**Kick-off: wheeled thermal inspection robot**

Our dealers supply operators of switch rooms, relay rooms and data centres. These customers pay people to walk past cabinets reading dials and checking for hot joints. They want a robot that drives a stored route, stops at each cabinet, brings a visible and a thermal camera to the right height and takes both pictures. We expect to sell 200 a year.

**Size.** At most 900 mm long, 620 mm wide and 70 kg. It must turn round on the spot in a 1,350 mm aisle.

**Cameras.** The lenses start 800 mm or less above the floor and rise at least 620 mm within 10 s. They look all round, and 80 degrees up and down. Allow 1 kg for optional sensors on the head.

**Driving.** 3 km/h on indoor floors. All wheels must stay down where the floor is 10 mm out of true under any one wheel.

**Power.** 8 hours at an average of 75 W. It charges itself at the dock our dealers already stock: two sprung 8 mm pins, 186 mm apart and 218 mm above the floor, with an infrared beacon between them, 29 V and 8 A. Docking may be out by 25 mm sideways and 8 mm in height.

**People.** It works among staff. It needs an emergency stop, and openings that close must leave fingers 25 mm (ISO 13854). With the cameras down, its top takes a hand pressing with 100 N. If power fails the cameras stay where they are. One person must then be able to lower them and push the robot away.

**Service.** Dealers have hand tools and no lifting gear. Batteries must come out without removing the main covers.

**Cost.** €9,000 to build, so that dealers can sell at about €22,000. Processes and suppliers are open.

The designer's answer:

**What the aisle and the cabinets ask**

Three numbers pull against each other: a 1,350 mm turning circle, lenses that start below 800 mm, and 620 mm of rise. I size strength for the full 70 kg. If the two drive wheels carry all of it and a bump doubles the load, each wheel sees 70 × 9.81 = 687 N; I reckon with 700 N.

To turn on the spot I use two driven wheels in front and two castors behind. A car-like steered axle cannot turn on the spot, and four fixed wheels would scrub. A central drive axle would turn in a smaller circle, but needs castors at both ends and springing to keep six wheels down.

The motors lie end to end across the body. A 165 mm motor, a 62 mm bearing housing and a 45 mm tyre per side, with 6 mm between the motors, make 550 mm. The arches bring the width to 552 mm.

**Raising the head from inside the body**

A telescopic mast would need at least three nested tubes with close guides, and a way to feed cable through them. At 200 a year those are costly special parts. Folding links can be laser-cut from plate, so I choose three parallelograms in a zigzag that fold into a well in the deck.

Two stages would be simpler. Swinging from 8 to 83 degrees, a link rises 0.853 of its length, so two stages need 363 mm links for 620 mm. That is 78 mm more than my longest, and a body that much longer sweeps 1,356 mm, which is wider than the aisle. With links of 285, 285 and 250 mm I get 820 × 0.853 = 700 mm. The price is another set of gears and rods.

Levelling rods keep each knee and the head's pedestal level. At each knee, two pairs of 24-tooth, module 2.5 gears make the next link mirror the one below, so one motor moves everything. The plates are 8 mm aluminium 6061. Steel would weigh nearly three times as much, and the lift has to raise most of it.

Head and sensors alone, 7 kg, need 7 × 9.81 × 0.812 m = 56 N m at the lowest link when folded. With links, knees and cables I estimate 108 N m, still to be measured. A 200 W servo with a 7:1 gearbox turns a 16 × 5 ball screw: 0.64 N m × 7 × 0.95 on a 5 mm lead, at 90 % efficiency, gives 4,800 N. Two struts apply it at a 49 mm arm, which gives 235 N m; I rate it at 220 N m. That is about twice the need, so I leave out a gas spring.

The drive may peak at 320 N m. The upper two links take 535/820 of that, 209 N m, through the rear knee. Each of its two gear pairs carries 209 / 2 / 0.03 = 3,480 N. At the root that is 3,480 / (8 × 2.5) × 2.8 ≈ 490 MPa, so the gears are 42CrMo4 with induction-hardened teeth. The current limit must follow the height, because the struts' arm changes as the lift rises.

Two angular contact bearings hold the screw's thrust. The tail bearing has 1 mm of room behind it, so it takes none. The pivots are ground steel in composite bushes, 12 mm thick except for the struts' 16 mm upper pin. The base cheeks sit on dowels, because screw friction alone should not hold the mast's moment.

**Aiming without brakes**

Pan and tilt each have the same drive: a stepper, a 2:1 belt, a worm and a 50-tooth bronze wheel. It gives 0.09 × 2 × 50 × 0.35 ≈ 3 N m, and even 1 kg out of balance by 100 mm about the tilt axis needs only 1 N m. The optional sensors sit on the hood, which does not tilt. Geared servos would need brakes. A worm with a 4 degree lead holds by itself and costs less. Its wheel sits in a clutch that slips at 6 N m, so a shove on the head loads the teeth with 6 / 0.025 = 240 N and no more. Pan turns on two 35 mm bearings and tilt on two 20 mm ones.

**Wheels that stay down**

Each wheel servo has a 25:1 gearbox: 0.64 × 25 × 0.94 = 15 N m. Accelerating 70 kg at 1 m/s² with 2 % rolling drag takes 84 N, or 3.8 N m per wheel. The 180 mm wheels run at 117 rpm, 1.1 m/s. A separate axle in two 6204 bearings carries the wheel. The outer bearing sees 700 × 43.5 / 14 ≈ 2.2 kN, and a side force of 250 N at the tyre adds 250 × 90 / 14 ≈ 1.6 kN, against a static rating of about 6.5 kN.

The castors hang from a steel beam that rocks 3 degrees each way. Over their 396 mm spacing that is 21 mm, enough for 10 mm under one drive wheel and 10 mm under the opposite castor.

**Frame and covers at 200 a year**

The frame is laser-cut mild steel, welded: a 2.5 mm floor, two cross ribs under it, well walls and bulkheads. The shell carries no load from the lift, the wheels or the packs. Injection tools for covers this large would eat the cost target, so the shell halves and deck are thermoformed ABS. Small covers, such as the scanner hood and the camera pods' ends, are moulded. Housings are milled, and a few fittings and the knee guards are printed in nylon.

**Power, stopping and cables**

Two 25.6 V, 15 Ah packs hold 768 Wh. Using 80 % at 75 W gives 8.2 hours. They stand under a hatch with a 218 × 76 mm opening: the outer pack lifts out, then the inner one slides into its place. Two brass plates in the nose meet the dock's pins.

The stop button, two rubber safety edges on the tail and the laser scanner's field all trip a safety relay. It opens two contactors in series, and the spring brakes close. Latching levers under the nose free the wheel brakes. A lever that springs back frees the lift's brake, and a long 5 mm hexagon key through the tail turns its screw.

Power and Ethernet for the head run in two 5 mm cables inside the links, clipped to each, with a loop at every knee and a slip ring inside the pan spindle. The camera leads pass through the hollow tilt shaft.

**Building and servicing it**

The frame is welded first, then takes wheel drives and castor beam. The lift is built on its own bed and lowered into the well, and its motor goes in from the front. Electronics, packs and harness follow, then the shell. Deck and hatch come next, and the finished head last. For deeper service the lift is raised and the deck is lifted off its four posts, up round the links.

**Check against the brief**

- Length and width: met, about 785 mm over the safety edges and 552 mm.
- Turning: met, 1,210 mm over the safety edges.
- Mass: estimated at 55 to 63 kg, under 70 kg; to be weighed.
- Lenses: met, 696 mm lowest and 700 mm of rise. At 11 degrees a second the 75 degrees take 6.8 s, plus starting and stopping; to be timed with 1 kg aboard.
- Aim: met, 180 degrees each way in pan and 93 in tilt.
- Speed: met, 1.1 m/s against 0.83.
- Uneven floor: met by geometry.
- Running time: 8.2 hours by calculation; to be tested.
- Dock: met, the contact plates cover the pins at both limits of error. The pins need 64 to 122 mm from the middle and 206 to 230 mm in height; the plates span 53 to 130 and 203 to 233. A receiver for the beacon sits between them, and a 10 A fuse passes the 8 A.
- Emergency stop, holding height and moving a dead robot: provided for; to be tested.
- 25 mm for fingers: missed. Folded links keep 25.5 mm between their edges and guards close the gears, but the link plates pass the well's edge at 13.5 mm, and the front knees pass its front end at about 6 mm. The pedestal comes down to about 18 mm above the upper link's channel. Some gaps close altogether: the pedestal's feet land on the rear knee, this knee lands on its posts in the well, and the slider runs up to its buffers. The lift trips at 150 N over the head's weight, which limits the harm but does not meet the standard. Before release, the deck's opening, the well's walls and the scanner's hood must move out until links and knees clear them by 25 mm; scanner, packs and electronics have to shift with them. The pedestal must lose its feet and clear the channel by 25 mm, and guards must keep hands away from the posts and the slider's buffers.
- 100 N on top: the scanner's shelf holds. Pressed at the hood's front edge, its root sees 100 × 133 / (136 × 2² / 6) = 147 MPa, and its steel yields at 235. The hood, the deck and the head are to be tested. Without the pedestal's feet the lift's drive must hold the head: 108 + 100 × 0.812 = 189 N m, under its 220.
- Battery access: met, through the hatch; a pack measures 200 × 55 mm, its opening 218 × 76 mm.
- Hand tools, no lifting gear: not shown for taking out the lift, whose bed is screwed on from under the floor. Either those screws must be reached from above, or a safe way to prop up some 60 kg has to be worked out.
- Cost: not costed; parts and assembly hours must be priced against the €9,000 before tools are ordered. Formed covers, laser-cut links, one lift motor and brakeless worm drives serve it.

The weakest point is stability with the lift up. The head moves forward as it rises, until its pan axis is only 37 mm behind the drive axle. I estimate that a level push of about 53 N on it tips the robot. I fit no outriggers, and only hold it to 0.2 m/s unless the lift is down. That does nothing against a push, and dealers must be told. Before release, anti-tip rollers must go under the nose, high enough to leave all wheels down on a floor 10 mm out of true. Their reach and the push that the robot then stands have to be worked out and tested, also on such a floor. The model printed below has none of these changes yet: it still shows the deck's opening, the well's walls and the scanner's hood too close to the links and knees, and the pedestal too low and on its feet. It has no guards in the well and no anti-tip rollers.

design.py (build123d, millimetres) builds the pieces and their assembly, and ends with product, the parts list, where each made piece names the folder of its shop programs. Part 1 of 5:

FILE: design.py
"""Wheeled thermal inspection robot: two driven wheels, a three-stage folding lift and a pan-tilt camera head.

x runs to the rear from the drive axle, the robot's left side is -y.
"""

import functools
import math
from collections import defaultdict

from build123d import *


# ---- Shell. Plans are the left half from nose to tail, as (x, y, corner radius).
SKIN = 4  # wall of shell and deck after forming
SIDE_Y = 260
SKIRT_Z, NOSE_Z, SHELL_TOP, DECK_Z = 78, 122, 414, 430
DECK_GAP, RIM_SEAL = 1.4, (4, 2)  # the deck presses a foam tape of this width and thickness onto the shell
PLAN = [(-208, 0, 1100), (-186, -222, 70), (40, -SIDE_Y, 800), (540, -SIDE_Y, 30), (549, 0, 350)]
FRONT_BUMPER = [(-217, 0, 1100), (-196, -205, 68), (-60, -205, 30), (-40, 0, 30)]
SIDE_PANEL = [(-110, 0, 30), (-100, -200, 20), (-70, -239, 20), (50, -261, 700), (505, -268, 20), (528, -240, 20), (530, 0, 30)]
REAR_BUMPER = [(100, 0, 30), (120, -228, 30), (350, -274, 300), (543, -274, 34), (554, 0, 350)]
REAR_BUMPER_FOOT = [REAR_BUMPER[0], (120, -246, 30), (260, -274, 300), *REAR_BUMPER[3:]]  # its blend sweeps forward toward the skirt
# Raised faces: plan at their foot and at their top edge, height of that edge, rise and run of the ledge above it
LEDGES = [(FRONT_BUMPER, FRONT_BUMPER, 172, 20, 12), (SIDE_PANEL, SIDE_PANEL, 286, 26, 11), (REAR_BUMPER_FOOT, REAR_BUMPER, 164, 36, 18)]
NOSE_CUT = [(-230, 60), (-100, 60), (-112, 86, 12), (-158, NOSE_Z, 30), (-230, NOSE_Z)]
ARCH_R = 100
FLARE = [(276, 108), (205, 172)]  # wheel arch flare: y and radius at its lip and its root
FLARE_BLEND, LEDGE_BLEND = 30, 16
VISOR_RECESS, VISOR_T, VISOR_BEVEL, TAPE_T = 6, 1.5, 12, 0.2
VISOR_LOW, VISOR_SLOPE = (-200, 296), 19.5  # its lower edge in the side view
VISOR_TIP, VISOR_TIP_SLOPE, VISOR_TIP_RAMP = 99, 48, 17
BROW_Z, BROW_TOP, BROW_END = 394, 418, 81  # the band stands above the shell, in a step of the deck's edge
SLOT_X, SLOT_Z, SLOT_W, SLOT_H = -205, 218, 272, 36  # low front slot and its raised frame
SLOT_FRAME, SLOT_RAMP = 8, 26
SLOT_DRAFT = 2  # each half of the frame sweeps back
CONTACT_W, CONTACT_H, CONTACT_T, CONTACT_LEG = 80, 30, 1.5, 24
TERMINAL_L, TERMINAL_T = 18, 0.8  # crimp ring terminal M4
SONAR_X, SONAR_Z, SONAR_PITCH, SONAR_D, BEZEL_H = 231, 337, 60, 34, 42
NOSE_SONAR_Y, NOSE_SONAR_Z, NOSE_HOUSING = 139, 346, (50, 44, 22)
TAIL_SWITCH = (150, 330)  # y and z of the main switch and the reset button
REAR_SONAR_Z = 250  # one under each of the two
SAFETY_EDGE, SAFETY_EDGE_AT, EDGE_LEAD_HOLE = (190, 24, 20), (118, 145), 6  # length, height, depth; y and z on the rear bumper
HAND_KEY, HAND_KEY_HOLES = 5, (8, 20)  # a long hexagon key turns the lift's screw through the tail and the rear bulkhead
PANEL_HOLE = 22.3  # IEC 60947-5-1, 22 mm devices
SEAM_PLATE, GLUE_LINE = (30, 36, 3), 0.15  # bonded behind the centre seam, which is filled before painting
SEAM_STRIP = (196, 408)  # from z, to z, behind the tail
SHELL_BRACKET = (30, 5, 21)  # leg and length, wall, screw from the shell
# Angle rails are bonded inside the shell's rim, and screwed onto ties of the frame
ANGLE_BAR, RAIL_SCREW = (20, 2), 12  # leg and wall; screw from the shell
FLANK_RAIL, FLANK_RAIL_SCREWS = (106, 506), (118, 371)  # x
TAIL_RAIL, TAIL_RAIL_Y = (30, 170), 50  # length inboard and outboard of its screw; y of the screw
TIE_T, TIE_W = 1.5, 18

# ---- Deck
WELL_X0, WELL_X1, WELL_Y, WELL_R = -17, 357, 103, 12
RIDGE_X, RIDGE_H, RIDGE_R, RIDGE_Y = 94, 11, 3400, 116  # arched rib round the well
DISH_AT, DISH_D, DISH_FLOOR_D, DISH_DEPTH, SPEAKER_D = (480, 0), 100, 62, 5, 42
HATCH = [(52, -232, 34), (322, -232, 4), (322, -140, 4), (52, -140, 4)]
HATCH_T, HATCH_FRAME_T = 3, 4
HATCH_SEAL, HATCH_STANDOFF, HATCH_RIB_L = (2.5, 5, 3), 10, 200  # foam: from the edge, width, thickness; the hatch seats on two standoffs
HATCH_Z = DECK_Z - SKIN - HATCH_FRAME_T + HATCH_STANDOFF
HATCH_Y = -186
HATCH_OPENING = (82, 300, 76)  # from x, to x, width: a battery pack passes upright
HATCH_SCREWS = [(74, HATCH_Y), (308, -160)]
HATCH_PULL_AT, HATCH_NOTCHES = (304, -200), (108, 196)
ANTENNA_X, ANTENNA_Y, ANTENNA_H, ANTENNA_KNUCKLE = -63, 185, 222, 60
ANTENNA_HOLE = 6.5
STOP_AT = (462, 138)
POSTS = [(x, s * y) for x, y in ((-71, 160), (350, 185)) for s in (-1, 1)]
POST_D = 12
SCANNER_X, SCANNER_D, SCANNER_TOP = -108, 88, 492
SCANNER_WINDOW, SCANNER_FLUTE = (30, 70), (25, 51, 7)  # from z, to z; x, floor and diameter of the recesses for its cap's screws
SCANNER_HOOD_R, SCANNER_HOOD_BACK, SCANNER_HOOD_LEG, SCANNER_HOOD_TOP = 51, -32, -62, 501
SCANNER_SCREWS = [(SCANNER_X + dx, dy) for dx in (-22, 22) for dy in (-22, 22)]
SCANNER_HOOD_SCREWS = [(-48, -60), (-48, 60)]
MOULD_WALL, DRAFT = 3, 0.012  # of all injection mouldings; the draft is a slope

# ---- Frame
FLOOR_Z, FLOOR_T, WALL_T = 128, 2.5, 1.2
FLOOR_TOP = FLOOR_Z + FLOOR_T
FLOOR_PLAN = [(-192, -120, 20), (-178, -190, 30), (-110, -224, 10), (112, -224, 6), (112, -246, 3), (360, -246), (360, -240, 2), (368, -240, 2), (368, -262, 5), (532, -262, 25)]
FLOOR_FLANGE = (124, 360, 246, 25)  # from x, to x, y of its root, depth
FLOOR_WINDOWS = [(56, 342, -36, 36)] + [(x, x + 76, -210, -122) for x in (105, 201)]  # closed by the lift bed and the packs
RIB_X, RIB_Y, RIB_H, RIB_T = 44, 222, 30, 2  # a cross rib under the floor on each side of the drive housings
WALL_Y, WALL_TOP, FRONT_WALL_X, REAR_WALL_X = 108, 410, -24, 362
SHELF_X, SHELF_Y, SHELF_T = -160, 68, 2
MOTOR_WINDOW = 72
SPAR_X, SPAR_H, WING_Y = 524, 40, 140
SPAR_HOLES = [(400, 167, 40), (450, 160, 32), (494, 154, 24)]  # x, z, diameter
FRONT_TIE = [(FRONT_WALL_X, WALL_Y, 1), (44, WALL_Y, 1), (44, 227, 8), (127, 235, 4), (127, 253, 4), (106, 253, 8), (86, 245, 8), (24, 243, 15), (24, 146, 30), (FRONT_WALL_X, 116, 3)]
GROMMET_D = 30
WALL_GROMMET, LIFT_GROMMET_Z = (20, 160), 250
# Two packs stand side by side in a lined cradle. The outer one lifts out through the hatch, and the inner one slides into its place.
BATTERY, BATTERY_SOCKET_X = (200, 55, 192), -78
BATTERY_AT = (191, -WALL_Y - WALL_T - BATTERY[1])
BATTERY_LINER, BATTERY_PLAY = (100, 20, 5), 3.5  # foam, and the gap that it fills
PACKS_AT = [(BATTERY_AT[0], BATTERY_AT[1] + s * BATTERY[1] / 2) for s in (-1, 1)]
CRADLE_T, CRADLE_H = 1.5, 25
BATTERY_STRAP, BUCKLE, BUCKLE_X = (38, 1.2), (44, 44, 11), 52  # webbing: width, thickness; its buckle lies under the hatch
BATTERY_POSTS, BATTERY_POST_D = [(-112, 0), (112, 0)], 12
STRAP_Z = BATTERY[2] - 20
TRAY, TRAY_WINDOW = (48, 334, 114, 222), (186, 300, 138, 202)
TRAY_T, TRAY_MOUNT_H, TRAY_STUD = 3, 15, 10
TRAY_MOUNTS = [(x, y) for x in (55, 327) for y in (126, 214)]
TRAY_TOP = FLOOR_TOP + TRAY_MOUNT_H + TRAY_T
# Boxed units: length between their screw ears, width, height, columns and rows of sockets; and where they stand, with their turn
EAR, SOCKET_H, SOCKET_ROW = 5, 8, 14
DRIVE_BOX, DRIVES_AT = (84, 28, 76, 4, 2), [(x, 170, 90) for x in (78, 112, 146)]
COMPUTER_BOX, COMPUTER_AT = (84, 140, 54, 6, 2), [(243, 170, 90)]
ROUTER_BOX, ROUTER_AT = (90, 60, 28, 3, 2), [(472, 172, 90)]
CONVERTER_BOX, CONVERTER_AT = (70, 46, 22, 4, 1), [(435, 62, 0)]
SAFETY_BOX, SAFETY_AT = (84, 45, 90, 6, 2), [(470, -176, 90)]
CONTACTOR_BOX, CONTACTOR_AT = (48, 40, 56, 3, 1), [(396, y, 0) for y in (-205, -134)]
HUB_BOX, HUB_AT = (70, 32, 18, 5, 2), [(-135, -95, 90)]
INERTIAL_BOX, INERTIAL_AT = (40, 36, 16, 1, 1), [(-76, -125, 0)]
DIODE_BOX, DIODE_AT = (32, 25, 12, 2, 1), [(-85, -190, 0)]  # the floor takes its 4 W
CHOPPER_BOX, CHOPPER_AT = (60, 40, 24, 1, 1), [(440, -66, 0)]
FLOOR_UNITS = {
    "Router": (ROUTER_BOX, ROUTER_AT), "Converter": (CONVERTER_BOX, CONVERTER_AT), "Safety relay": (SAFETY_BOX, SAFETY_AT), "Contactor": (CONTACTOR_BOX, CONTACTOR_AT),
    "Sensor hub": (HUB_BOX, HUB_AT), "Inertial unit": (INERTIAL_BOX, INERTIAL_AT), "Charge diode": (DIODE_BOX, DIODE_AT), "Brake chopper": (CHOPPER_BOX, CHOPPER_AT),
}
# The drop sensors look outward and down: the front ones 240 ahead of each tyre's track and 310 ahead of the axle's middle
DROP_BOX, DROP_TILT = (30, 16, 20, 0, 0), 50
DROP_AT = [(-145, -172, -45), (-172, 0, -90), (-145, 172, -135)]
REAR_DROP_AT, REAR_DROP_TILT = [(502, -212, 45), (502, 212, 135)], 30  # their steeper beams pass under the skirt
FAN_AT, FAN, FAN_PITCH, FILTER_T = (390, 160), (60, 15), 50, 5
FLOOR_GROMMETS = [(-78, -64), (-78, 64), (512, 0)]
POWER_BOARD_AT, POWER_BOARD, POWER_BOARD_HOLES, POWER_STANDOFF = (287, 372), (150, 70), (140, 60), (4.2, 8)  # x and z on the left wall, under the hatch
BOARD_T, XT60_PITCH = 1.6, 7.2
POWER_TERMINALS = {
    "outer pack": (-56, -6), "inner pack": (-56, -22), "first contactor": (-22, -18), "second contactor": (-2, -18),
    "left drive": (50, -27), "right drive": (50, -12), "lift drive": (50, 3),
    "charge": (-56, 27), "switch": (-38, 27), "converter": (-22, 27), "computer": (-2, 27), "head motors": (20, 27),
    "precharge": (-14, 11), "chopper": (44, 12),
}

# ---- Drive wheels. Turned pieces are tables of (diameter, from, to) along their axis.
WHEEL_D, WHEEL_W, WHEEL_Y = 180, 45, 230
AXLE_Z = WHEEL_D / 2
RIM_D, RIM_BORE = 146, 136
WHEEL_DISC = (251, 257)
WHEEL_OPENING_D, WHEEL_OPENING_CIRCLE, WHEEL_BOLT_CIRCLE = 35, 96, 54
HUB_PILOT = 36
GEARBOX_FLANGE, GEARBOX_PILOT, GEARBOX_CIRCLE, GEARBOX_SHAFT, GEARBOX_KEY = 60, 50, 70, (14, 30), 5  # 60 mm servo flange
GEARBOX_KEY_FLOOR = 4  # from the shaft's axis
WHEEL_MOTOR_L, LIFT_MOTOR_L = 165, 150
MOTOR_SOCKETS, MOTOR_SOCKET_H = (54, 70), 5  # for motor with brake, and for the encoder, from the motor's end
RELEASE_AT, RELEASE_L, RELEASE_THROW = (36, 20), 110, 12  # lever that latches a wheel's brake open, reached under the nose
LIFT_RELEASE_L, RELEASE_SLOT = 50, (-132, 7)  # the lift's lever springs back, and hangs through a slot of the floor: its end and width
WHEEL_BOX_R, WHEEL_BOX_Y, WHEEL_BOX_LOW, WHEEL_BOX_T = ARCH_R - 1, (224.5, 274), SKIRT_Z + 4, 2.5  # black liner of the arch
WHEEL_BOX_FOOT, WHEEL_BOX_SCREWS = (24, 18), [(x, 215) for x in (-72, 72)]
HOUSING_Y, HOUSING_L, HOUSING_W, HOUSING_LOW = 168, 62, 84, 55
HOUSING_SCREWS = [(x, y) for x in (-32, 32) for y in (190, 210)]
WHEEL_BEARING = (20, 47, 14, 28.6)  # 6204: bore, outside, width, inner ring
AXLE = [(27, 173, 202), (20, 202, 257)]
AXLE_KEY = (6, 236, 254)  # DIN 6885 A 6 x 6 x 18
AXLE_KEY_FLOOR, HUB_KEYWAY, AXLE_SOCKET = 6.5, 12.8, 26
HUB = [(28, 230, 231), (32, 231, 242), (68, 242, WHEEL_DISC[0]), (HUB_PILOT - 0.05, WHEEL_DISC[0], 258)]
HUB_CAP = [(HUB_PILOT - 1, 258, 263)]
SEAL_CAP, SEAL_CAP_BORE, SEAL_CAP_CIRCLE = [(70, 230, 238)], [(38, 230, 231), (42, 231, 238)], 58

# ---- Castors on their rocking beam
CASTOR_X, CASTOR_Y, CASTOR_D, CASTOR_W, CASTOR_H, CASTOR_TRAIL = 432, 198, 75, 25, 100, 30
CASTOR_PLATE, CASTOR_HOLES, CASTOR_SHEET = (77, 67), (61.5, 51.5), 2.5
BEAM_L, BEAM_W, BEAM_T, BEAM_FLANGE_L, BEAM_DEPTH = 470, 96, 4, 220, 38
BEAM_WINDOWS = [(0, 48, 50), (62, 48, 50), (CASTOR_Y, 36, 36)]  # y, length and width
ROCK_Z, ROCK, ROCK_STOP_Y, ROCK_STOP = 79, 3, 160, (20, 15, 18)
HANGER_T, HANGER_W, HANGER_SCREW_Y = 14, 56, 18
HANGER_X = BEAM_W / 2 + 1

# ---- Lift
FOLDED, RAISED = 8, 83  # slope of all links
UPPER_L, LOWER_L = 250, 285
TOP_PIVOT = (272, 440)
GEAR_MODULE, GEAR_TEETH, GEAR_BACKLASH = 2.5, 24, 0.14  # hardened teeth: 490 MPa at the root under the peak torque
KNEE = GEAR_MODULE * GEAR_TEETH
ROD_OFFSET = KNEE / 2  # of a levelling rod's pin from its link's, in x and z
PLATE_T, LEAD_IN = 8, 0.6
BUSH = (12, 14, 20, 1)  # flanged composite bush ISO 3547: bore, seat, flange, room for its thickness
STRUT_BUSH = (16, 18, 24, 1)
PIN_PLAY = 0.01  # ground journals, which run with 0.03 in their bushes
PIN_D, BEAM_PIN_D = BUSH[0] - PIN_PLAY, BUSH[0] - 0.04
SHIM = (12.06, 18, 0.5)  # DIN 988, chosen from 0.1 to 1 so that each pivot has 0.2 of end play
CHEEK_Y = 62
GEAR_Y, GEAR_T = CHEEK_Y + PLATE_T + BUSH[3] + SHIM[2], 10
LINK_Y = GEAR_Y + GEAR_T
GEAR_BLANK, GEAR_CHAMFER = [(GEAR_MODULE * (GEAR_TEETH + 2), 0, PLATE_T), (44, PLATE_T, GEAR_T)], 0.5
GEAR_PHASE = 90 / GEAR_TEETH  # a quarter of a pitch off the link's axis, so that any two gears mesh
DOWEL, PRESS = (5, 16), 0.02  # ISO 2338, and its interference
SLIP, DOWEL_POSITION = 0.03, 0.025  # play of a piece that goes on two dowels, and the position tolerance of their holes
GUARD_R, GUARD_BORE, GUARD_LID, GUARD_PLAY = 35, 66.6, 1.2, 0.4  # case round each pair of gears
GUARD_SCREWS = [(-29, -8), (-29, 8)]
GUARD_WEDGES = [(-GUARD_R, -4), (4, 16)]  # from x, to x: one on each side of the nip
ROD_PITCH = PLATE_T + BUSH[3]
OUTER_ROD_Y, INNER_ROD_Y = CHEEK_Y - ROD_PITCH, CHEEK_Y - 2 * ROD_PITCH
LINK_R, UPPER_KNEE_R, UPPER_TOP_R, DISC_D, GEAR_CIRCLE = 28, 26, 38, 70, 34
FINGER_GAP, WAIST_R = 25.5, 4  # folded links keep the 25 mm of ISO 13854 between their edges
ROD_W, ROD_EYE = 16, 26
ROD_PIN_D, ROD_SPACER_D, SPIGOT_D = 16, 18, 10
LEVEL_SPRING = (2.2, 23, 36, 120)  # wire, outside, coils, free length; hooked over two rod pins it pulls 110 N
LEVEL_SPRING_L = UPPER_L + ROD_PIN_D + LEVEL_SPRING[0]
BUFFER, REST_X, REST_Y, REST_FLAT, REST_POST, STOP_POST = (12, 8, 8), 4, 68, 77, 60, 20  # rests and end stop of the lift
CHANNEL_L, CHANNEL_T, CHANNEL_DEPTH, CHANNEL_LIP, CHANNEL_SCREW = 114, 3, 46, 22, 42
CLAMP_H, CLAMP_PITCH = 9, 8  # of the two cables from a channel's web and from each other
STRUT_AT, STRUT_L, STRUT_SLEEVE = 120, 170, (17, 20)
KNEE_WEB_X, KNEE_WEB_H, KNEE_COVER_T, KNEE_COVER_R, KNEE_COVER_END = -19, 60, 1.5, 24, 20
KNEE_WEB_SCREWS, KNEE_COVER_SCREWS, KNEE_WEB_WINDOW = (-20, 20), [(-40, 10), (40, 10)], (60, 30, 10)
PEDESTAL_L, PEDESTAL_LOW, PEDESTAL_TOP, PEDESTAL_T = 136, 482, 544, 3
PEDESTAL_SCREWS = [(226, 494), (298, 494)]
TOP_CHEEK = [(305, 432, 10), (305, PEDESTAL_LOW, 4), (322, PEDESTAL_LOW, 2), (322, 540, 2), (194, 540, 2), (194, PEDESTAL_LOW, 2), (238, PEDESTAL_LOW, 5), (248, 425, 20)]
TOP_CHEEK_FOOT, TOP_CHEEK_HEEL = (300, 318), 418
BASE_CHEEK = [(-8, FLOOR_TOP, 1), (118, FLOOR_TOP, 1), (118, 148, 16), (38, 228, 16), (-8, 228, 24)]
# Screw drive
BED_X0, BED_X1, BED_T = -12, 358, 10
BED_TOP = FLOOR_TOP + BED_T
BED_SCREWS = [(x, y) for x in (100, 210, 320) for y in (-46, 46)]
BED_WAISTS, BED_WAIST_Y = [(118, 196), (224, 304)], 42
BASE_CHEEK_SCREWS, BASE_CHEEK_DOWELS, CHEEK_DOWEL = (22, 44, 66, 88), (0, 110), (6, 20)  # the dowels take the mast's moment
SCREW_Z, SCREW_LEAD = 178, 5
COUPLING_D, COUPLING_HUB, COUPLING_GAP = 30, 11, 13  # jaw coupling size 14: both shafts end flush with their hubs, clear of the spider
SCREW_START = BED_X0 + GEARBOX_SHAFT[1] + COUPLING_GAP
COUPLING_END = SCREW_START + COUPLING_HUB
COUPLING_SCREWS = (SCREW_START - COUPLING_GAP - COUPLING_HUB / 2, SCREW_START + COUPLING_HUB / 2)  # x: each hub has a set screw on its key
KEY_W, KEY_DEPTH = 3, 1.8  # DIN 6885 A 3 x 3
SCREW_KEY = (SCREW_START + 0.5, COUPLING_END - 0.5)
BALL_SCREW = [(10, SCREW_START, COUPLING_END), (12, COUPLING_END, 68), (16, 68, 346), (10, 346, 356)]
BALL_NUT = (28, 48, 10, 38)  # DIN 69051: pilot, flange, its thickness, bolt circle
SCREW_HOUSING_W, MOTOR_WALL, BEARING_WALL = 70, (BED_X0, BED_X0 + 12), (52, 72)
SCREW_HOUSING_SCREWS = [(x, y) for x in (11, 41) for y in (-27, 27)]
FIXED_BEARING, TAIL_BEARING, RETAINER_CIRCLE, RETAINER_T = (12, 28, 8, 17.1), (10, 26, 8, 15.1), 40, 4
TAIL_X, TAIL_W, TAIL_SCREW_Y = 346, 64, 25
TAIL_FLOAT = 1  # room behind the tail bearing: it is bonded to its journal, slides in its seat and takes no thrust
RAIL_X0, RAIL_X1, RAIL_W, RAIL_H = 84, 342, 42, 9.5  # MGW15
RAIL_SCREWS = [(x, y) for x in (104, 184, 264) for y in (-11.5, 11.5)]
CARRIAGE, CARRIAGE_HOLES, CARRIAGE_THREAD = (55, 60, 16), (20, 45), 4.2
CARRIAGE_STEEL, END_CAP_INSET = 38, 0.5  # MGW15C: its steel body lies between two plastic end caps
SLIDER_L, SLIDER_TOP, END_STOPS = 44, 198, [(-23, 0), (23, 0)]
PIVOT_SEAT = 5  # depth of the reamed seat that takes a pivot sleeve's shear
PIVOT_SLEEVE, PIVOT_SLEEVE_BORE = [(PIN_D, -PIVOT_SEAT, 10), (18, 10, 14.5)], 6.4

# ---- Head
PAN_X, TILT_Z = 254, 696
NECK, NECK_TOP, NECK_FLANGE, NECK_FLANGE_T = (100, 104), 572, (130, 118), 4
NECK_SCREWS = (112, 92)
NECK_BORE, NECK_FLOOR = 88, 550
HOOD_Y, HOOD_LOW = 68, 574
HOOD_SEAM_Y = 58  # of the side cover behind the right pod
HOOD_SIDE = [(172, 594, 4), (204, HOOD_LOW, 4), (388, HOOD_LOW, 14), (412, 602, 14), (412, 742, 8), (380, 764, 8), (213, 764, 8), (172, 735, 4)]
HOOD_SCREWS = [(234, 724), (274, 724), (224, 674)]  # behind the pods
POD_Y, POD_W, POD_UP, POD_DOWN, POD_T = 124, 108, 62, 48, 3
POD_FACE, POD_FRONT, POD_BACK, POD_END = -84, -81, 57, 80  # from the tilt axis
POD_SECTION = [(-POD_W / 2, -POD_DOWN, 9), (POD_W / 2, -POD_DOWN, 9), (POD_W / 2, 42, 9), (32, POD_UP, 30), (-32, POD_UP, 30), (-POD_W / 2, 42, 9)]
POD_BROW, POD_BROW_Z, WINDOW_D, WINDOW_SEAT = 22, 42, 54, POD_FACE + 1.5
POD_RAIL_Y, POD_RAIL_H, POD_SCREW_X = 32, 8, 36
POD_PORTS = [(s * y, z) for y, z in ((POD_RAIL_Y, -40.5), (47, 35)) for s in (-1, 1)]
SLED_L, SLED_T, CAMERA_HOLES = 100, 3, (50, 30)
SLED_Z = -POD_DOWN + POD_T + POD_RAIL_H
SLED_Y = POD_W / 2 - POD_T - 1
# Inside of the head
PAN_BEARING, TILT_BEARING, WORM_BEARING = (35, 55, 10, 41.5), (20, 37, 9, 25.5), (8, 19, 6, 11.5)
HEAD_PLATE_Z, HEAD_PLATE_X0, HEAD_PLATE_X1, HEAD_PLATE_Y = 575, 208, 383, 64
HEAD_PLATE_TOP, HEAD_PLATE_NOTCH = HEAD_PLATE_Z + PLATE_T, 272
PAN_PILOT = 2  # the upper bearing stands so far out of the hub, and centres the head plate
PAN_SEAT = HEAD_PLATE_Z + PAN_PILOT - 2 * PAN_BEARING[2]
SPINDLE = [(64, 539, PEDESTAL_TOP), (39.96, PEDESTAL_TOP, PAN_SEAT), (35, PAN_SEAT, 576.5), (30, 576.5, 586), (24, 586, 591), (19.98, 591, 629)]
PAN_NUT, PAN_NUT_PITCH, THREAD_RELIEF = (30, 45, 7), 1.5, (27.7, 2)  # KM6, DIN 981
SPINDLE_BORE, SPINDLE_CIRCLE = [(22.5, 539, 570), (12, 570, 629)], 54
SLIP_RING = (22, 28, 44, 35)  # body and its length, flange, bolt circle
PAN_HUB, PAN_HUB_BORE, PAN_HUB_CIRCLE = [(64, 552, 567), (84, 567, HEAD_PLATE_Z)], [(49, 552, PAN_SEAT), (55, PAN_SEAT, HEAD_PLATE_Z)], 74
HEAD_CHEEK_Y, HEAD_CHEEK_T, HEAD_CHEEK_LEG, HEAD_CHEEK_SCREWS = 43, 12, (214, 266), (222, 240, 258)
COLLAR_Y = (POD_Y - SLED_Y + SLED_T, 92)
TILT_SHAFT, TILT_BORE = [(20, -COLLAR_Y[1], -HEAD_CHEEK_Y), (24, -HEAD_CHEEK_Y, -2), (20, -2, COLLAR_Y[1])], 12
COLLAR, COLLAR_CIRCLE, COLLAR_SLIT, COLLAR_KEYWAY = (-15, 21, -20, 18), 34, 1.5, 11.4
PINCH_AT, PINCH_NOTCH, PINCH_THREAD, TILT_KEY = (11.7, sum(COLLAR_Y) / 2), 6, 7, (79.5, 89.5)  # the pinch screw lies in a notch of the shaft
POD_SPACER, POD_FELT = [(24, HEAD_CHEEK_Y + TILT_BEARING[2], COLLAR_Y[0])], (23, 40, 2)
TILT_STOP, TILT_STOP_Y, TILT_STOP_R, TILT_STOP_PIN = 93, 38, 24, (6.5, 20)  # a pin in the shaft meets two dowels in the idle cheek
CABLE_PORT_Y, CABLE_PORT_D = 22, 11
SMALL_SOCKET = (7, 3.5)  # 4 poles at 1.25 on cameras and switch: their plugs pass the port and the bores beside three other leads
TILT_SLEEVE = [(24, 0, 8)]
WORM_MODULE, WORM_D, WORM_L, WORM_ROOT_W, WHEEL_TEETH, WORM_BACKLASH = 1, 14, 24, 0.66, 50, 0.05  # 0.11 degrees of play
WORM_CENTRES = (WORM_D + WORM_MODULE * WHEEL_TEETH) / 2
WORM_LEAD_ANGLE = math.degrees(math.atan(WORM_MODULE / WORM_D))
WORM_SHAFT = [(8, -26, -20), (11, -20, -WORM_L / 2), (WORM_D + 2 * WORM_MODULE, -WORM_L / 2, WORM_L / 2), (11, WORM_L / 2, 22), (8, 22, 49)]
WORM_WHEEL, WORM_WHEEL_BORE = [(WORM_MODULE * (WHEEL_TEETH + 2), -5, 5)], 32
# Slip clutch: a nut and a disc spring press the wheel against the flange of a keyed hub. It is set to slip at 6 N m, 240 N on the teeth.
CLUTCH_HUB = [(PAN_NUT[0], -15, -4.8), (WORM_WHEEL_BORE - 0.02, -4.8, 5), (44, 5, 8), (34, 8, 15)]
CLUTCH_WASHER, CLUTCH_SPRING, CLUTCH_SPRING_FITTED = (30.1, 42, 1), (30.5, 42, 1.25, 2), 1.6  # bore, outside, thickness, free height
CLUTCH_KEY, CLUTCH_SCREW_Z = (-2, 14), 11.5
WORM_HEIGHT, WORM_WALL, WORM_BLOCK_Y, WORM_BLOCK_TOP = 23, (20, 28), (-14, 24), 14
WORM_BLOCK_SCREWS, MOTOR_PLATE_SCREWS, READER_SCREWS = [(-11, 17), (11, 17)], [(18, -3), (18, -17), (-8, -17)], [(-24, 17), (24, 17)]
WORM_BLOCK_DOWELS = [(-15, 9), (15, 9)]  # they fix the centre distance: their seats are reamed in one set-up with that of the wheel's bearing
MOTOR_PLATE_T, BELT_CENTRES, PULLEY_X = 3, 48.6, 33
STEPPER, STEPPER_L, STEPPER_HOLES, STEPPER_PILOT = 42.3, 34, 31, 22  # NEMA 17
SMALL_PULLEY, LARGE_PULLEY = 12.22, 24.96  # GT2, 20 and 40 teeth
HEAD_BOARD_X, HEAD_BOARD, HEAD_BOARD_HOLES, HEAD_STANDOFF = 348, (68, 124), (58, 114), 50
HEAD_PLUGS = {
    "supply": (-28, 15), "visible camera": (-28, 31), "thermal camera": (-28, 44), "switch": (28, 47),
    "pan encoder": (-28, -26), "tilt encoder": (-28, -4), "pan motor": (28, 20), "tilt motor": (28, -20),
}
SWITCH_BOX, SWITCH_AT = (44, 30, 10, 2, 2), [(HEAD_BOARD_X, 34, 0)]
CAMERA_BACK, CAMERA_SOCKET_Z, SLIP_RING_SOCKET_Y = 32, 7, 6
PAN_WORM_Z, TILT_WORM_Y, WORM_X = HEAD_PLATE_TOP + WORM_HEIGHT, WORM_HEIGHT - HEAD_CHEEK_Y, PAN_X + WORM_CENTRES
STEPPER_SOCKET_X = WORM_X + BELT_CENTRES + STEPPER / 2 + 4
PAN_KEYWAY, TILT_KEYWAYS = [PAN_WORM_Z + z for z in CLUTCH_KEY], [[-TILT_WORM_Y - z for z in CLUTCH_KEY], TILT_KEY, [-z for z in TILT_KEY]]

# ---- Screws: clearance holes; head diameter, head height and key of each kind
CLEAR = {3: 3.4, 4: 4.5, 5: 5.5, 6: 6.6, 8: 9}
PITCH = {3: 0.5, 4: 0.7, 5: 0.8, 6: 1, 8: 1.25, 10: 1.5}
HEADS = {
    "Cap": {3: (5.5, 3, 2.5), 4: (7, 4, 3), 5: (8.5, 5, 4), 6: (10, 6, 5), 8: (13, 8, 6)},
    "Button": {3: (5.7, 1.65, 2), 4: (7.6, 2.2, 2.5), 5: (9.5, 2.75, 3), 6: (10.5, 3.3, 4), 8: (14, 4.4, 5)},
    "Sunk": {3: (6.72, 1.86, 2), 4: (8.96, 2.48, 2.5), 5: (11.2, 3.1, 3), 6: (13.44, 3.72, 4)},
    "Flange": {6: (13.6, 3.3, 4)},
}
CLINCH = (6.4, 8.7)  # M5 self-clinching nut: hole, body


def along(point, angle, length):
    return point[0] + length * math.cos(math.radians(angle)), point[1] + length * math.sin(math.radians(angle))


# Pivots of the lift as (x, z), from the top down
FRONT_UPPER = along(TOP_PIVOT, FOLDED, -UPPER_L)
FRONT_KNEE, FRONT_LOWER = along(FRONT_UPPER, -90, KNEE / 2), along(FRONT_UPPER, -90, KNEE)
REAR_UPPER = along(FRONT_LOWER, -FOLDED, LOWER_L)
REAR_KNEE, REAR_LOWER = along(REAR_UPPER, -90, KNEE / 2), along(REAR_UPPER, -90, KNEE)
BASE_PIVOT = along(REAR_LOWER, FOLDED, -LOWER_L)
BASE_PIN, REAR_LOW_PIN, FRONT_PIN, TOP_PIN = [(x + ROD_OFFSET, z - ROD_OFFSET) for x, z in (BASE_PIVOT, REAR_LOWER, FRONT_UPPER, TOP_PIVOT)]
REAR_HIGH_PIN = (REAR_UPPER[0] + ROD_OFFSET, REAR_UPPER[1] + ROD_OFFSET)
STRUT_PIN = along(BASE_PIVOT, FOLDED, STRUT_AT)
SLIDER_X, SLIDER_RAISED_X = [x + math.sqrt(STRUT_L**2 - (z - SCREW_Z) ** 2) for x, z in (STRUT_PIN, along(BASE_PIVOT, RAISED, STRUT_AT))]
SLIDER_STROKE = SLIDER_X - SLIDER_L / 2 - BEARING_WALL[1] - STOP_POST - BUFFER[1]
REST_POSTS = [(REAR_KNEE[0] + REST_X, s * REST_Y) for s in (-1, 1)]
# Two proximity sensors on slotted ears switch when the carriage's steel body is 2 short of their middle: the front one
# 1 beyond the raised position and 1.5 before the end stop, the rear one while the lift is down
LIMIT_BOX, LIMIT_SLOT = (18, 10, 14, 0, 0), 3
LIMITS_AT = [(round(x), (CARRIAGE[1] + LIMIT_BOX[1]) / 2 + 2, 0) for x in (SLIDER_RAISED_X - CARRIAGE_STEEL / 2 - 3, SLIDER_X + CARRIAGE_STEEL / 2 + 1)]

CUT, KEEP = Mode.SUBTRACT, Mode.INTERSECT


# ---- Sketches and features that many pieces use
def level(z, x=0, y=0):
    return Plane((x, y, z), (1, 0, 0), (0, 0, 1))


def side_view(y=0):
    """Sketches on it are (x, z); it looks to the left."""
    return Plane.XZ.offset(-y)


def end_view(x=0):
    """Sketches on it are (y, z); it looks to the rear."""
    return Plane.YZ.offset(x)


def grid(pitches, centre=(0, 0)):
    return [(centre[0] + u * pitches[0] / 2, centre[1] + v * pitches[1] / 2) for u in (-1, 1) for v in (-1, 1)]


def circle_of(count, d, start=45, centre=(0, 0)):
    return [along(centre, start + k * 360 / count, d / 2) for k in range(count)]


def oblong(x0, x1, y0, y1, r=0):
    return [(x0, y0, r), (x1, y0, r), (x1, y1, r), (x0, y1, r)]


def centred(length, width, r=0, centre=(0, 0)):
    return oblong(centre[0] - length / 2, centre[0] + length / 2, centre[1] - width / 2, centre[1] + width / 2, r)


def both_halves(half):
    return half + [(c[0], -c[1], *c[2:]) for c in reversed(half) if c[1]]


def corner_arcs(corners, inset=0):
    """Start, middle and end of each rounded corner of an anticlockwise polygon, with its radius and turn."""
    points, arcs = [Vector(c[0], c[1]) for c in corners], []
    for k, point in enumerate(points):
        come, go = (point - points[k - 1]).normalized(), (points[(k + 1) % len(points)] - point).normalized()
        turn = math.atan2(come.cross(go).Z, come.dot(go))
        inward = Vector(-come.Y - go.Y, come.X + go.X).normalized()
        point += inward * inset / math.cos(turn / 2)
        r = corners[k][2] if len(corners[k]) > 2 else 0
        r = max(r - inset * math.copysign(1, turn), 0.5) if r else 0
        reach, bulge = r * abs(math.tan(turn / 2)), math.copysign(r / math.cos(turn / 2) - r, turn)
        arcs.append((point - come * reach, point + inward * bulge, point + go * reach, r, turn))
    return arcs


def outline(corners, inset=0):
    arcs, edges = corner_arcs(corners, inset), []
    for k, (start, middle, end, r, _) in enumerate(arcs):
        if (start - arcs[k - 1][2]).length > 1e-6:
            edges.append(Edge.make_line(arcs[k - 1][2], start))
        if r:
            edges.append(Edge.make_three_point_arc(start, middle, end))
    return Face(Wire(edges))


def wrapped(circles):
    """The outline of a band drawn tight round circles (x, y, radius), given anticlockwise."""
    edges, ways = [], []
    for a, b in zip(circles, circles[1:] + circles[:1]):
        ways.append(math.degrees(math.atan2(b[1] - a[1], b[0] - a[0]) - math.acos((a[2] - b[2]) / math.dist(a[:2], b[:2]))))
    for k, (a, b) in enumerate(zip(circles, circles[1:] + circles[:1])):
        sweep_angle = (ways[k] - ways[k - 1]) % 360
        edges.append(Edge.make_three_point_arc(*(along(a, ways[k - 1] + f * sweep_angle, a[2]) for f in (0, 0.5, 1))))
        edges.append(Edge.make_line(along(a, ways[k], a[2]), along(b, ways[k], b[2])))
    return Face(Wire(edges))


def pad(plane, shape, amount, mode=Mode.ADD):
    """Extrudes a face, or a list of corners, from the plane."""
    extrude(plane * (outline(shape) if isinstance(shape, list) else shape), amount=amount, dir=plane.z_dir, mode=mode)


def block(x0, x1, y0, y1, z0, z1, r=0, mode=Mode.ADD):
    pad(level(z0), oblong(x0, x1, y0, y1, r), z1 - z0, mode)


def drawn(plane, corners, depth, inset=0, slope=DRAFT):
    """A solid that narrows away from a mould's parting plane; inset takes a wall off its sides and its end."""
    depth -= math.copysign(inset, depth)
    return Solid.make_loft([(plane.offset(z) * outline(corners, inset + slope * abs(z))).outer_wire() for z in (0, depth)], True)


def bosses(plane, points, d, height, mode=Mode.ADD):
    extrude([plane * Pos(*p) * Face(Wire.make_circle(d / 2)) for p in points], amount=height, dir=plane.z_dir, mode=mode)


def boss(plane, d, height, mode=Mode.ADD, at=(0, 0)):
    bosses(plane, [at], d, height, mode)


def spun(profile):
    """The solid of a profile of (radius, z) corners about z."""
    return Solid.revolve(Plane.XZ * outline(profile), 360, Axis.Z)


def holes(plane, points, d, depth, sink=0, point=False):
    """Holes down from the plane; sink is a 90 degree countersink's diameter, point leaves the drill's cone."""
    mouth = [(d / 2, (d - sink) / 2), (sink / 2, 0)] if sink else [(d / 2, 0)]
    drill = spun([(0, -depth - 0.3 * d * point), (d / 2, -depth), *mouth, (0, 0)])
    add([plane * Pos(*p) * drill for p in points], mode=CUT)


def sunk_holes(plane, points, size, depth):
    holes(plane, points, CLEAR[size], depth, sink=HEADS["Sunk"][size][0])


def tapped(plane, points, size, depth):
    """Blind threads, with the core hole three pitches deeper."""
    holes(plane, points, size, depth)
    holes(plane, points, round(size - PITCH[size], 1), depth + 3 * PITCH[size], point=True)


def stepped(steps, sign, edge):
    """The (radius, z) line of a table of diameters, outside (1) or inside (-1), with its open corners chamfered."""
    line = []
    for k, (d, z0, z1) in enumerate(steps):
        for z, way, other in ((z0, 1, k - 1), (z1, -1, k + 1)):
            step = sign * (d - steps[other][0]) / 2 if 0 <= other < len(steps) else 1
            line += [(d / 2 - sign * edge, z), (d / 2, z + way * edge)][::way] if edge and step > edge else [(d / 2, z)]
    return line


def turned(outer, inner=None, edge=0.5, plane=Plane.XY):
    """Revolves a table of diameters; inner is a table, or one bore right through."""
    z0, z1 = outer[0][1], outer[-1][2]
    inner = [(inner, z0, z1)] if isinstance(inner, (int, float)) else inner
    inside = stepped(inner, -1, min(edge, 0.3)) if inner else [(0, z0), (0, z1)]
    revolve(plane * (Plane.XZ * outline(stepped(outer, 1, edge) + inside[::-1])), Axis(plane.origin, plane.z_dir))


def flange(root, out, fold, width, height, t):
    """A right-angled flange with an inside radius of t. root: the middle of the sheet's edge, on its outer face."""
    plane = Plane(root, out, Vector(out).cross(Vector(fold))).offset(-width / 2)
    pad(plane, [(0, 0), (2 * t, 0, 2 * t), (2 * t, height), (t, height), (t, t, t), (0, t)], width)


def slot_face(length, width):
    return wrapped([(-length / 2, 0, width / 2), (length / 2, 0, width / 2)])


def key_face(z0, z1, width=KEY_W):
    """A round-ended key along a shaft, in an end view."""
    return Pos(0, (z0 + z1) / 2) * Rot(0, 0, 90) * slot_face(z1 - z0 - width, width)


def hexagon(across):
    return circle_of(6, across / math.cos(math.pi / 6), 0)


def gear_face(module, teeth, backlash, longer=0):
    """Involute teeth of 20 degrees, one of them on +x."""
    pitch_r, pressure = module * teeth / 2, math.radians(20)
    base, root, tip = pitch_r * math.cos(pressure), pitch_r - 1.25 * module, pitch_r + module + longer

    def half(r):
        roll = math.acos(min(base / r, 1))
        return math.degrees((math.pi * module / 2 - backlash) / (2 * pitch_r) + math.tan(pressure) - pressure - math.tan(roll) + roll)

    edges, foot = [], max(base, root)
    for k in range(teeth):
        def at(r, side, turn=k * 360 / teeth):
            return along((0, 0), turn + side * half(r), r)

        for side in (-1, 1):
            edges.append(Edge.make_three_point_arc(at(foot, side), at(pitch_r, side), at(tip, side)))
            if foot > root:
                edges.append(Edge.make_line(at(root, side), at(foot, side)))
        edges.append(Edge.make_three_point_arc(at(tip, -1), at(tip, 0), at(tip, 1)))
        edges.append(Edge.make_line(at(root, 1), at(root, -1, (k + 1) * 360 / teeth)))
    return Face(Wire(edges))


def facet(plan, k, side, z, inset, x=None, y=None):
    """A plane that looks outward on the straight between corners k and k + 1 of a plan, with its y upright."""
    a, b = (Vector(c[0], -side * c[1], z) for c in plan[k:k + 2])
    way = (b - a).normalized()
    out = Vector(-way.Y, way.X) * side
    spot = a + way * ((x - a.X) / way.X if y is None else (side * y - a.Y) / way.Y)
    return Plane(spot - out * inset, Vector(0, 0, 1).cross(out), out)


# ---- Shell and deck
def plan_prism(inset, z0, z1):
    return Solid.extrude(level(z0) * outline(both_halves(PLAN), inset), (0, 0, z1 - z0))


def visor_edge(rise=0):
    slope = math.radians(VISOR_SLOPE)
    return Plane((VISOR_LOW[0], 0, VISOR_LOW[1] + rise), z_dir=(-math.sin(slope), 0, math.cos(slope)))


def visor_tip(lean=0):
    slope = math.radians(VISOR_TIP_SLOPE)
    return Plane((VISOR_TIP, -SIDE_Y, SHELL_TOP), z_dir=(-math.sin(slope), -lean, math.cos(slope)))


def edge_seat(side):
    return facet(REAR_BUMPER, 3, side, SAFETY_EDGE_AT[1], 0, y=SAFETY_EDGE_AT[0])


def slot_front():
    """The face of the slot frame's left half; it looks to the rear."""
    sweep_back = math.radians(SLOT_DRAFT)
    return Plane((SLOT_X - SLOT_W / 2 * math.tan(sweep_back), 0, 0), (-math.sin(sweep_back), math.cos(sweep_back), 0), (math.cos(sweep_back), math.sin(sweep_back), 0))


@functools.cache
def shell_body(inset):
    """The left half of the body as one solid, inset from its outer face, and running past all trim lines."""
    low, high = SKIRT_Z - 20 - inset, SHELL_TOP + 20 + inset
    drop = inset * (math.tan(math.atan2(VISOR_RECESS, VISOR_BEVEL) / 2) + math.tan(math.radians(VISOR_SLOPE)) / 2)
    rims = []
    for depth, rise in ((-VISOR_RECESS, -2 * VISOR_BEVEL), (VISOR_RECESS, 0)):
        rims.append(plan_prism(inset + depth, 0, 700).split(visor_edge(rise - drop), Keep.BOTTOM).faces().sort_by(SortBy.AREA)[-1])
    recess = Solid.make_box(420, 320, 300, Plane((-260, -300, 200))).split(visor_edge(-1.5 * VISOR_BEVEL - drop))
    recess = recess.cut(Solid.make_box(300, 80, 400, Plane((-50, -310, 150))).split(visor_tip(VISOR_BEVEL / VISOR_RECESS).offset(-inset), Keep.BOTTOM))
    recess = recess.cut(plan_prism(inset + VISOR_RECESS, 0, 700)).cut(Solid.make_loft([rim.outer_wire() for rim in rims], True))
    with BuildPart() as body:
        add(plan_prism(inset, -WHEEL_D, high))
        (lip_y, lip_r), (root_y, root_r) = FLARE
        flare = outline([(-inset, -lip_y), (lip_r, -lip_y, 10), (root_r, -root_y), (-inset, -root_y)], inset)
        revolve(level(AXLE_Z) * flare, Axis((0, 0, AXLE_Z), (0, 1, 0)))
        fillet([e for e in body.edges(Select.NEW) if e.center().Y < -root_y], FLARE_BLEND + inset)
        for foot, plan, top, rise, run in LEDGES:
            top -= inset * math.tan(math.atan2(run, rise) / 2)
            raised = loft([level(z) * outline(both_halves(half), inset + more) for half, z, more in ((foot, SKIRT_Z - 30, 0), (plan, top, 0), (plan, top + rise, run))], ruled=True, mode=Mode.PRIVATE)
            add(raised.solid().fillet(LEDGE_BLEND - inset, raised.edges().filter_by_position(Axis.Z, top - 0.1, top + 0.1)))
        add(recess, mode=CUT)
        frame, edge = centred(SLOT_W + 2 * SLOT_FRAME, SLOT_H + 2 * SLOT_FRAME, 10, (0, SLOT_Z)), inset * math.tan(math.pi / 8)
        raised = loft([slot_front().offset(inset + run) * outline(frame, edge - run) for run in (0, SLOT_RAMP)], ruled=True, mode=Mode.PRIVATE)
        add(raised.solid().fillet(8 - inset, raised.faces().sort_by(Axis.X)[0].edges()))
        block(-300, 600, -300, 10 + inset, low + 1, high - 1, mode=KEEP)
    return body.part

@functools.cache
def make_left_shell():
    with BuildPart() as shell:  # formed in two halves that meet on the centre line
        add(shell_body(0))
        add(shell_body(SKIN), mode=CUT)
        block(-300, 600, -300, -GLUE_LINE / 2, SKIRT_Z, SHELL_TOP, mode=KEEP)
        pad(side_view(1), NOSE_CUT, 300, CUT)
        pad(side_view(), wrapped([(0, 0, ARCH_R), (0, AXLE_Z, ARCH_R)]), 300, CUT)
        pad(side_view(), Pos(SONAR_X, SONAR_Z) * slot_face(SONAR_PITCH, BEZEL_H), 300, CUT)
        pad(end_view(SLOT_X + SKIN + 1), centred(SLOT_W, SLOT_H, 4, (0, SLOT_Z)), -12, CUT)
        holes(facet(PLAN, 0, -1, NOSE_SONAR_Z, 0, y=NOSE_SONAR_Y), [(0, 0)], 10, 15)
        holes(facet(PLAN, 3, -1, 0, -1, y=TAIL_SWITCH[0]), [(0, TAIL_SWITCH[1]), (0, REAR_SONAR_Z)], PANEL_HOLE, 10)
        holes(edge_seat(-1), [(0, 0)], EDGE_LEAD_HOLE, 10)
        boss(end_view(SPAR_X), HAND_KEY_HOLES[0], 40, CUT, (0, SCREW_Z))
    return shell.part


def make_right_shell():
    with BuildPart() as shell:
        mirror(make_left_shell(), Plane.XZ)
    return shell.part


def wrap_strip(t, bond, z0, z1):
    """A strip that is bonded to the floor of the visor's recess, from tip to tip."""
    add(plan_prism(VISOR_RECESS - bond - t, z0, z1))
    add(plan_prism(VISOR_RECESS - bond, z0, z1), mode=CUT)
    split(bisect_by=visor_tip().offset(VISOR_TIP_RAMP))


def make_visor():
    with BuildPart() as visor:
        wrap_strip(VISOR_T, TAPE_T, 250, BROW_Z)
        split(bisect_by=visor_edge(0.5))
        for s in (-1, 1):
            holes(facet(PLAN, 0, s, NOSE_SONAR_Z, 0, y=NOSE_SONAR_Y), [(0, 0)], 10, 15)
    return visor.part


def make_brow_band():
    with BuildPart() as band:
        wrap_strip(VISOR_RECESS, GLUE_LINE, BROW_Z, BROW_TOP)
    return band.part


@functools.cache
def deck_body(inset):
    """The deck as one solid, inset from its outer face, and running past its trim line."""
    top, low, plan = DECK_Z - inset, SHELL_TOP - 16, both_halves(PLAN)
    well = oblong(WELL_X0, WELL_X1, -WELL_Y, WELL_Y, WELL_R)
    with BuildPart() as body:
        loft([level(z) * outline(plan, inset + 1 + (z - SHELL_TOP) / 8) for z in (low, top)], ruled=True)
        fillet(body.edges().group_by(Axis.Z)[-1], 7 - 0.85 * inset)
        crown, centre = DECK_Z + RIDGE_H, DECK_Z + RIDGE_H - RIDGE_R
        rib = outline([(-RIDGE_Y - 44, crown - 25), (RIDGE_Y + 44, crown - 25), (RIDGE_Y, crown, 12), (-RIDGE_Y, crown, 12)], inset)
        bow = Axis((RIDGE_X, 0, centre), (0, 1, 0))
        add(Solid.revolve((end_view(RIDGE_X) * rib).rotate(bow, -6), 12, bow).split(level(top - 0.5)))
        add(level(top, *DISH_AT) * spun([(0, -DISH_DEPTH), (DISH_FLOOR_D / 2, -DISH_DEPTH), (DISH_D / 2, 0), (0, 0)]), mode=CUT)
        loft([level(z) * outline(well, -inset - (z - SHELL_TOP) / 14) for z in (low - 1, crown + 1)], ruled=True, mode=CUT)
        fillet([e for e in body.edges(Select.NEW) if e.center().Z > top - 1], 6.5 - 0.9 * inset)
    return body.part


def scanner_hood_plan(more=0):
    r = SCANNER_HOOD_R + more
    return [(SCANNER_X - r, -r, r), (SCANNER_HOOD_BACK + more, -r, 6 + more), (SCANNER_HOOD_BACK + more, r, 6 + more), (SCANNER_X - r, r, r)]


def hatch_opening():
    x0, x1, width = HATCH_OPENING
    return oblong(x0, x1, HATCH_Y - width / 2, HATCH_Y + width / 2, 10)


def make_deck():
    with BuildPart() as deck:
        add(deck_body(0))
        split(bisect_by=level(SHELL_TOP + DECK_GAP))
        add(deck_body(SKIN), mode=CUT)
        pad(level(SHELL_TOP), both_halves([(-300, -300), (BROW_END, -300), (BROW_END, -RIDGE_Y), (SCANNER_X, -RIDGE_Y)]), BROW_TOP + DECK_GAP - SHELL_TOP, CUT)
        pad(level(SHELL_TOP), scanner_hood_plan(1), 40, CUT)
        pad(level(SHELL_TOP), hatch_opening(), 40, CUT)
        top = level(DECK_Z)
        holes(top, [DISH_AT], SPEAKER_D + 0.5, 12)
        holes(top, [STOP_AT], PANEL_HOLE, SKIN)
        holes(top, [(ANTENNA_X, s * ANTENNA_Y) for s in (-1, 1)], ANTENNA_HOLE, SKIN)
        holes(top, HATCH_SCREWS, CLEAR[4], SKIN)
        sunk_holes(top, POSTS, 4, SKIN)
    return deck.part


def make_hatch():
    with BuildPart() as hatch:
        pad(Plane.XY, HATCH, HATCH_T)
        bosses(Plane.XY, [(x, HATCH[0][1] - 2) for x in HATCH_NOTCHES], 9, HATCH_T, CUT)
        holes(level(HATCH_T), HATCH_SCREWS, CLEAR[3], HATCH_T, sink=HEADS["Sunk"][3][0])
    return hatch.part


def make_hatch_frame():
    with BuildPart() as frame:
        pad(Plane.XY, oblong(64, 318, HATCH_Y - 45, HATCH_Y + 45, 8), HATCH_FRAME_T)
        pad(Plane.XY, hatch_opening(), HATCH_FRAME_T, CUT)
        holes(level(HATCH_FRAME_T), HATCH_SCREWS, POWER_STANDOFF[0], HATCH_FRAME_T)
    return frame.part


def make_hatch_seal():
    margin, width, t = HATCH_SEAL
    with BuildPart() as foam:
        pad(Plane.XY, outline(HATCH, margin), t)
        pad(Plane.XY, outline(HATCH, margin + width), t, CUT)
    return foam.part


def angle_bar(x0, x1, screws_at=()):
    leg, wall = ANGLE_BAR
    with BuildPart() as bar:
        pad(end_view(x0), [(0, 0), (leg, 0), (leg, wall), (wall, wall), (wall, leg), (0, leg)], x1 - x0)
        for x in screws_at:
            holes(level(wall), [(x, RAIL_SCREW)], CLEAR[6], wall)
    return bar.part


def make_hatch_rib():
    return angle_bar(-HATCH_RIB_L / 2, HATCH_RIB_L / 2)


def flank_rail_sizes():
    """About its middle. It has the holes of both sides."""
    middle = sum(FLANK_RAIL) / 2
    return FLANK_RAIL[0] - middle, FLANK_RAIL[1] - middle, [s * (x - middle) for x in FLANK_RAIL_SCREWS for s in (-1, 1)]


def tail_rail_sizes():
    half = sum(TAIL_RAIL) / 2
    return -half, half, [s * (half - TAIL_RAIL[0]) for s in (-1, 1)]


def make_flank_rail():
    return angle_bar(*flank_rail_sizes())


def make_tail_rail():
    return angle_bar(*tail_rail_sizes())


def make_hatch_pull():
    with BuildPart() as pull:
        pad(side_view(22), [(-9, 0), (9, 0), (9, 2), (3, 7, 2), (-15, 7), (-15, 4.5), (-9, 4.5, 1)], 44)
    return pull.part


def scanner_hood_body(inset):
    return drawn(level(WALL_TOP), scanner_hood_plan(), SCANNER_HOOD_TOP - WALL_TOP, inset)


def make_scanner_hood():
    with BuildPart() as hood:
        add(scanner_hood_body(0))
        fillet(hood.edges().group_by(Axis.Z)[-1], 4)
        for x, y in SCANNER_HOOD_SCREWS:  # ears under the deck
            pad(level(WALL_TOP), centred(16, 19, 2, (x, y - math.copysign(2.5, y))), MOULD_WALL)
        add(scanner_hood_body(MOULD_WALL), mode=CUT)
        pad(side_view(60), [(-200, WALL_TOP), (SCANNER_HOOD_LEG + 1, WALL_TOP), (SCANNER_HOOD_LEG - 1, SCANNER_TOP - 1), (-200, SCANNER_TOP - 1)], 120, CUT)
        holes(level(WALL_TOP + MOULD_WALL), SCANNER_HOOD_SCREWS, CLEAR[4], MOULD_WALL)
    return hood.part


def nose_housing_body(inset):
    return drawn(Plane.XY, centred(*NOSE_HOUSING[:2], 9), NOSE_HOUSING[2], inset, 0.25)


def make_nose_housing():
    with BuildPart() as housing:
        add(nose_housing_body(0))
        add(nose_housing_body(MOULD_WALL), mode=CUT)
        holes(level(NOSE_HOUSING[2]), [(0, 0)], 22.4, MOULD_WALL)
    return housing.part


def make_sonar_bezel():
    with BuildPart() as bezel:
        pad(Plane.XY, slot_face(SONAR_PITCH, BEZEL_H - 0.8), SKIN - 2)
        pad(Plane.XY, slot_face(SONAR_PITCH, BEZEL_H + 12), -3)
        holes(level(SKIN), [(s * SONAR_PITCH / 2, 0) for s in (-1, 1)], SONAR_D - 3.6, 10)
    return bezel.part


def make_front_insert():
    half, depth = SLOT_W / 2 - 3 - CONTACT_T, CONTACT_LEG + 2
    with BuildPart() as insert:
        pad(level(-SLOT_H / 2 + 0.5), [(1, -half, 2), (depth, -half), (depth, half), (1, half, 2)], SLOT_H - 1)
        vee = [(SKIN + TAPE_T - (SLOT_W / 2 - abs(y)) * math.tan(math.radians(SLOT_DRAFT)), y) for y in (half, 0, -half)]
        pad(level(-SLOT_H / 2 - 5), vee + [(SKIN + 3, -half), (SKIN + 3, half)], SLOT_H + 10)  # bonding flange
        block(-1, 1, -half, half, -SLOT_H / 2, SLOT_H / 2, mode=CUT)
        pad(end_view(), centred(SLOT_W - 2 * CONTACT_W - 12, CONTACT_H - 2, 3), depth - 3, CUT)
        for s in (-1, 1):  # cored from behind
            pad(end_view(5), centred(CONTACT_W - 22, CONTACT_H - 2, 3, (s * (half - CONTACT_W / 2 - 8), 0)), depth, CUT)
            holes(Plane((CONTACT_LEG - 7, s * half, 0), (1, 0, 0), (0, s, 0)), [(0, 0)], 5, 16)  # for a heat-set insert M4
        holes(end_view(depth), [(0, 0)], 8, 4)
    return insert.part


def make_charging_contact():
    t = CONTACT_T
    with BuildPart() as contact:
        block(-CONTACT_W, -2 * t, -CONTACT_H / 2, CONTACT_H / 2, -t, 0)
        flange((-2 * t, 0, 0), (1, 0, 0), (0, 0, -1), CONTACT_H, CONTACT_LEG, t)
        holes(end_view(), [(0, 6.5 - CONTACT_LEG)], CLEAR[4], t)
    return contact.part


def make_seam_plate():
    with BuildPart() as plate:
        pad(Plane.XY, centred(*SEAM_PLATE[:2], 3), SEAM_PLATE[2])
    return plate.part


def make_seam_strip():
    with BuildPart() as strip:
        pad(Plane.XY, centred(SEAM_PLATE[0], SEAM_STRIP[1] - SEAM_STRIP[0], 3), SEAM_PLATE[2])
    return strip.part


def make_shell_bracket():
    leg, wall, screw_at = SHELL_BRACKET
    with BuildPart() as bracket:
        pad(end_view(-leg / 2), [(0, 0), (leg, 0), (leg, wall), (wall, wall), (wall, leg), (0, leg)], leg)
        holes(level(wall), [(0, screw_at)], 5, wall)
    return bracket.part


# ---- Wheels
def make_tyre():
    with BuildPart() as tyre:
        revolve(Plane.XZ * outline([(RIM_D / 2, 0), (WHEEL_D / 2, 0, 5), (WHEEL_D / 2, WHEEL_W, 5), (RIM_D / 2, WHEEL_W)]), Axis.Z)
    return tyre.part


def wheel_box_body(inset):
    r, (inner, outer), low = WHEEL_BOX_R, WHEEL_BOX_Y, WHEEL_BOX_LOW - AXLE_Z - 2 * inset
    return drawn(level(outer), [(-r, low), (r, low), (r, r, r), (-r, r, r)], inner - outer, inset)


def make_wheel_box():
    """z is the axle, outward. It shuts the tyre off from the bays, and hangs under the floor by two forked feet."""
    (width, length), inner, floor, t = WHEEL_BOX_FOOT, WHEEL_BOX_Y[0], FLOOR_Z - AXLE_Z, WHEEL_BOX_T
    with BuildPart() as box:
        add(wheel_box_body(0))
        add(wheel_box_body(t), mode=CUT)
        pad(level(inner), centred(HOUSING_W + 1, 2 * floor + 1, 1), t, CUT)  # round the drive housing
        for x, y in WHEEL_BOX_SCREWS:
            add(drawn(level(inner), centred(width, MOULD_WALL, 0, (x, floor - MOULD_WALL / 2)), -length))
            pad(side_view(floor), wrapped([(x, y, CLEAR[4] / 2), (x, y - length, CLEAR[5] / 2)]), MOULD_WALL, CUT)
    return box.part


def rim_tables():
    y0, y1 = WHEEL_Y + 1, WHEEL_Y + WHEEL_W - 1
    return [(RIM_D, y0, y1)], [(RIM_BORE, y0, WHEEL_DISC[0]), (HUB_PILOT, *WHEEL_DISC), (RIM_BORE, WHEEL_DISC[1], y1)]


def make_rim():
    with BuildPart() as rim:
        turned(*rim_tables())
        holes(level(WHEEL_DISC[1]), circle_of(6, WHEEL_OPENING_CIRCLE, 30), WHEEL_OPENING_D, 6)
        holes(level(WHEEL_DISC[1]), circle_of(6, WHEEL_BOLT_CIRCLE, 0), CLEAR[6], 6)
    return rim.part


# ---- Outside of the head
def make_neck():
    with BuildPart() as neck:
        pad(level(PEDESTAL_TOP), centred(*NECK_FLANGE, 5), NECK_FLANGE_T)
        pad(level(PEDESTAL_TOP), centred(*NECK, 10), NECK_TOP - PEDESTAL_TOP)
        holes(level(NECK_TOP), [(0, 0)], NECK_BORE, NECK_TOP - NECK_FLOOR)
        holes(level(NECK_FLOOR), [(0, 0)], 40, 6)
        holes(level(NECK_FLOOR), circle_of(4, SPINDLE_CIRCLE), 4, 6)
        holes(level(PEDESTAL_TOP + NECK_FLANGE_T), grid(NECK_SCREWS), CLEAR[5], NECK_FLANGE_T)
    return neck.part
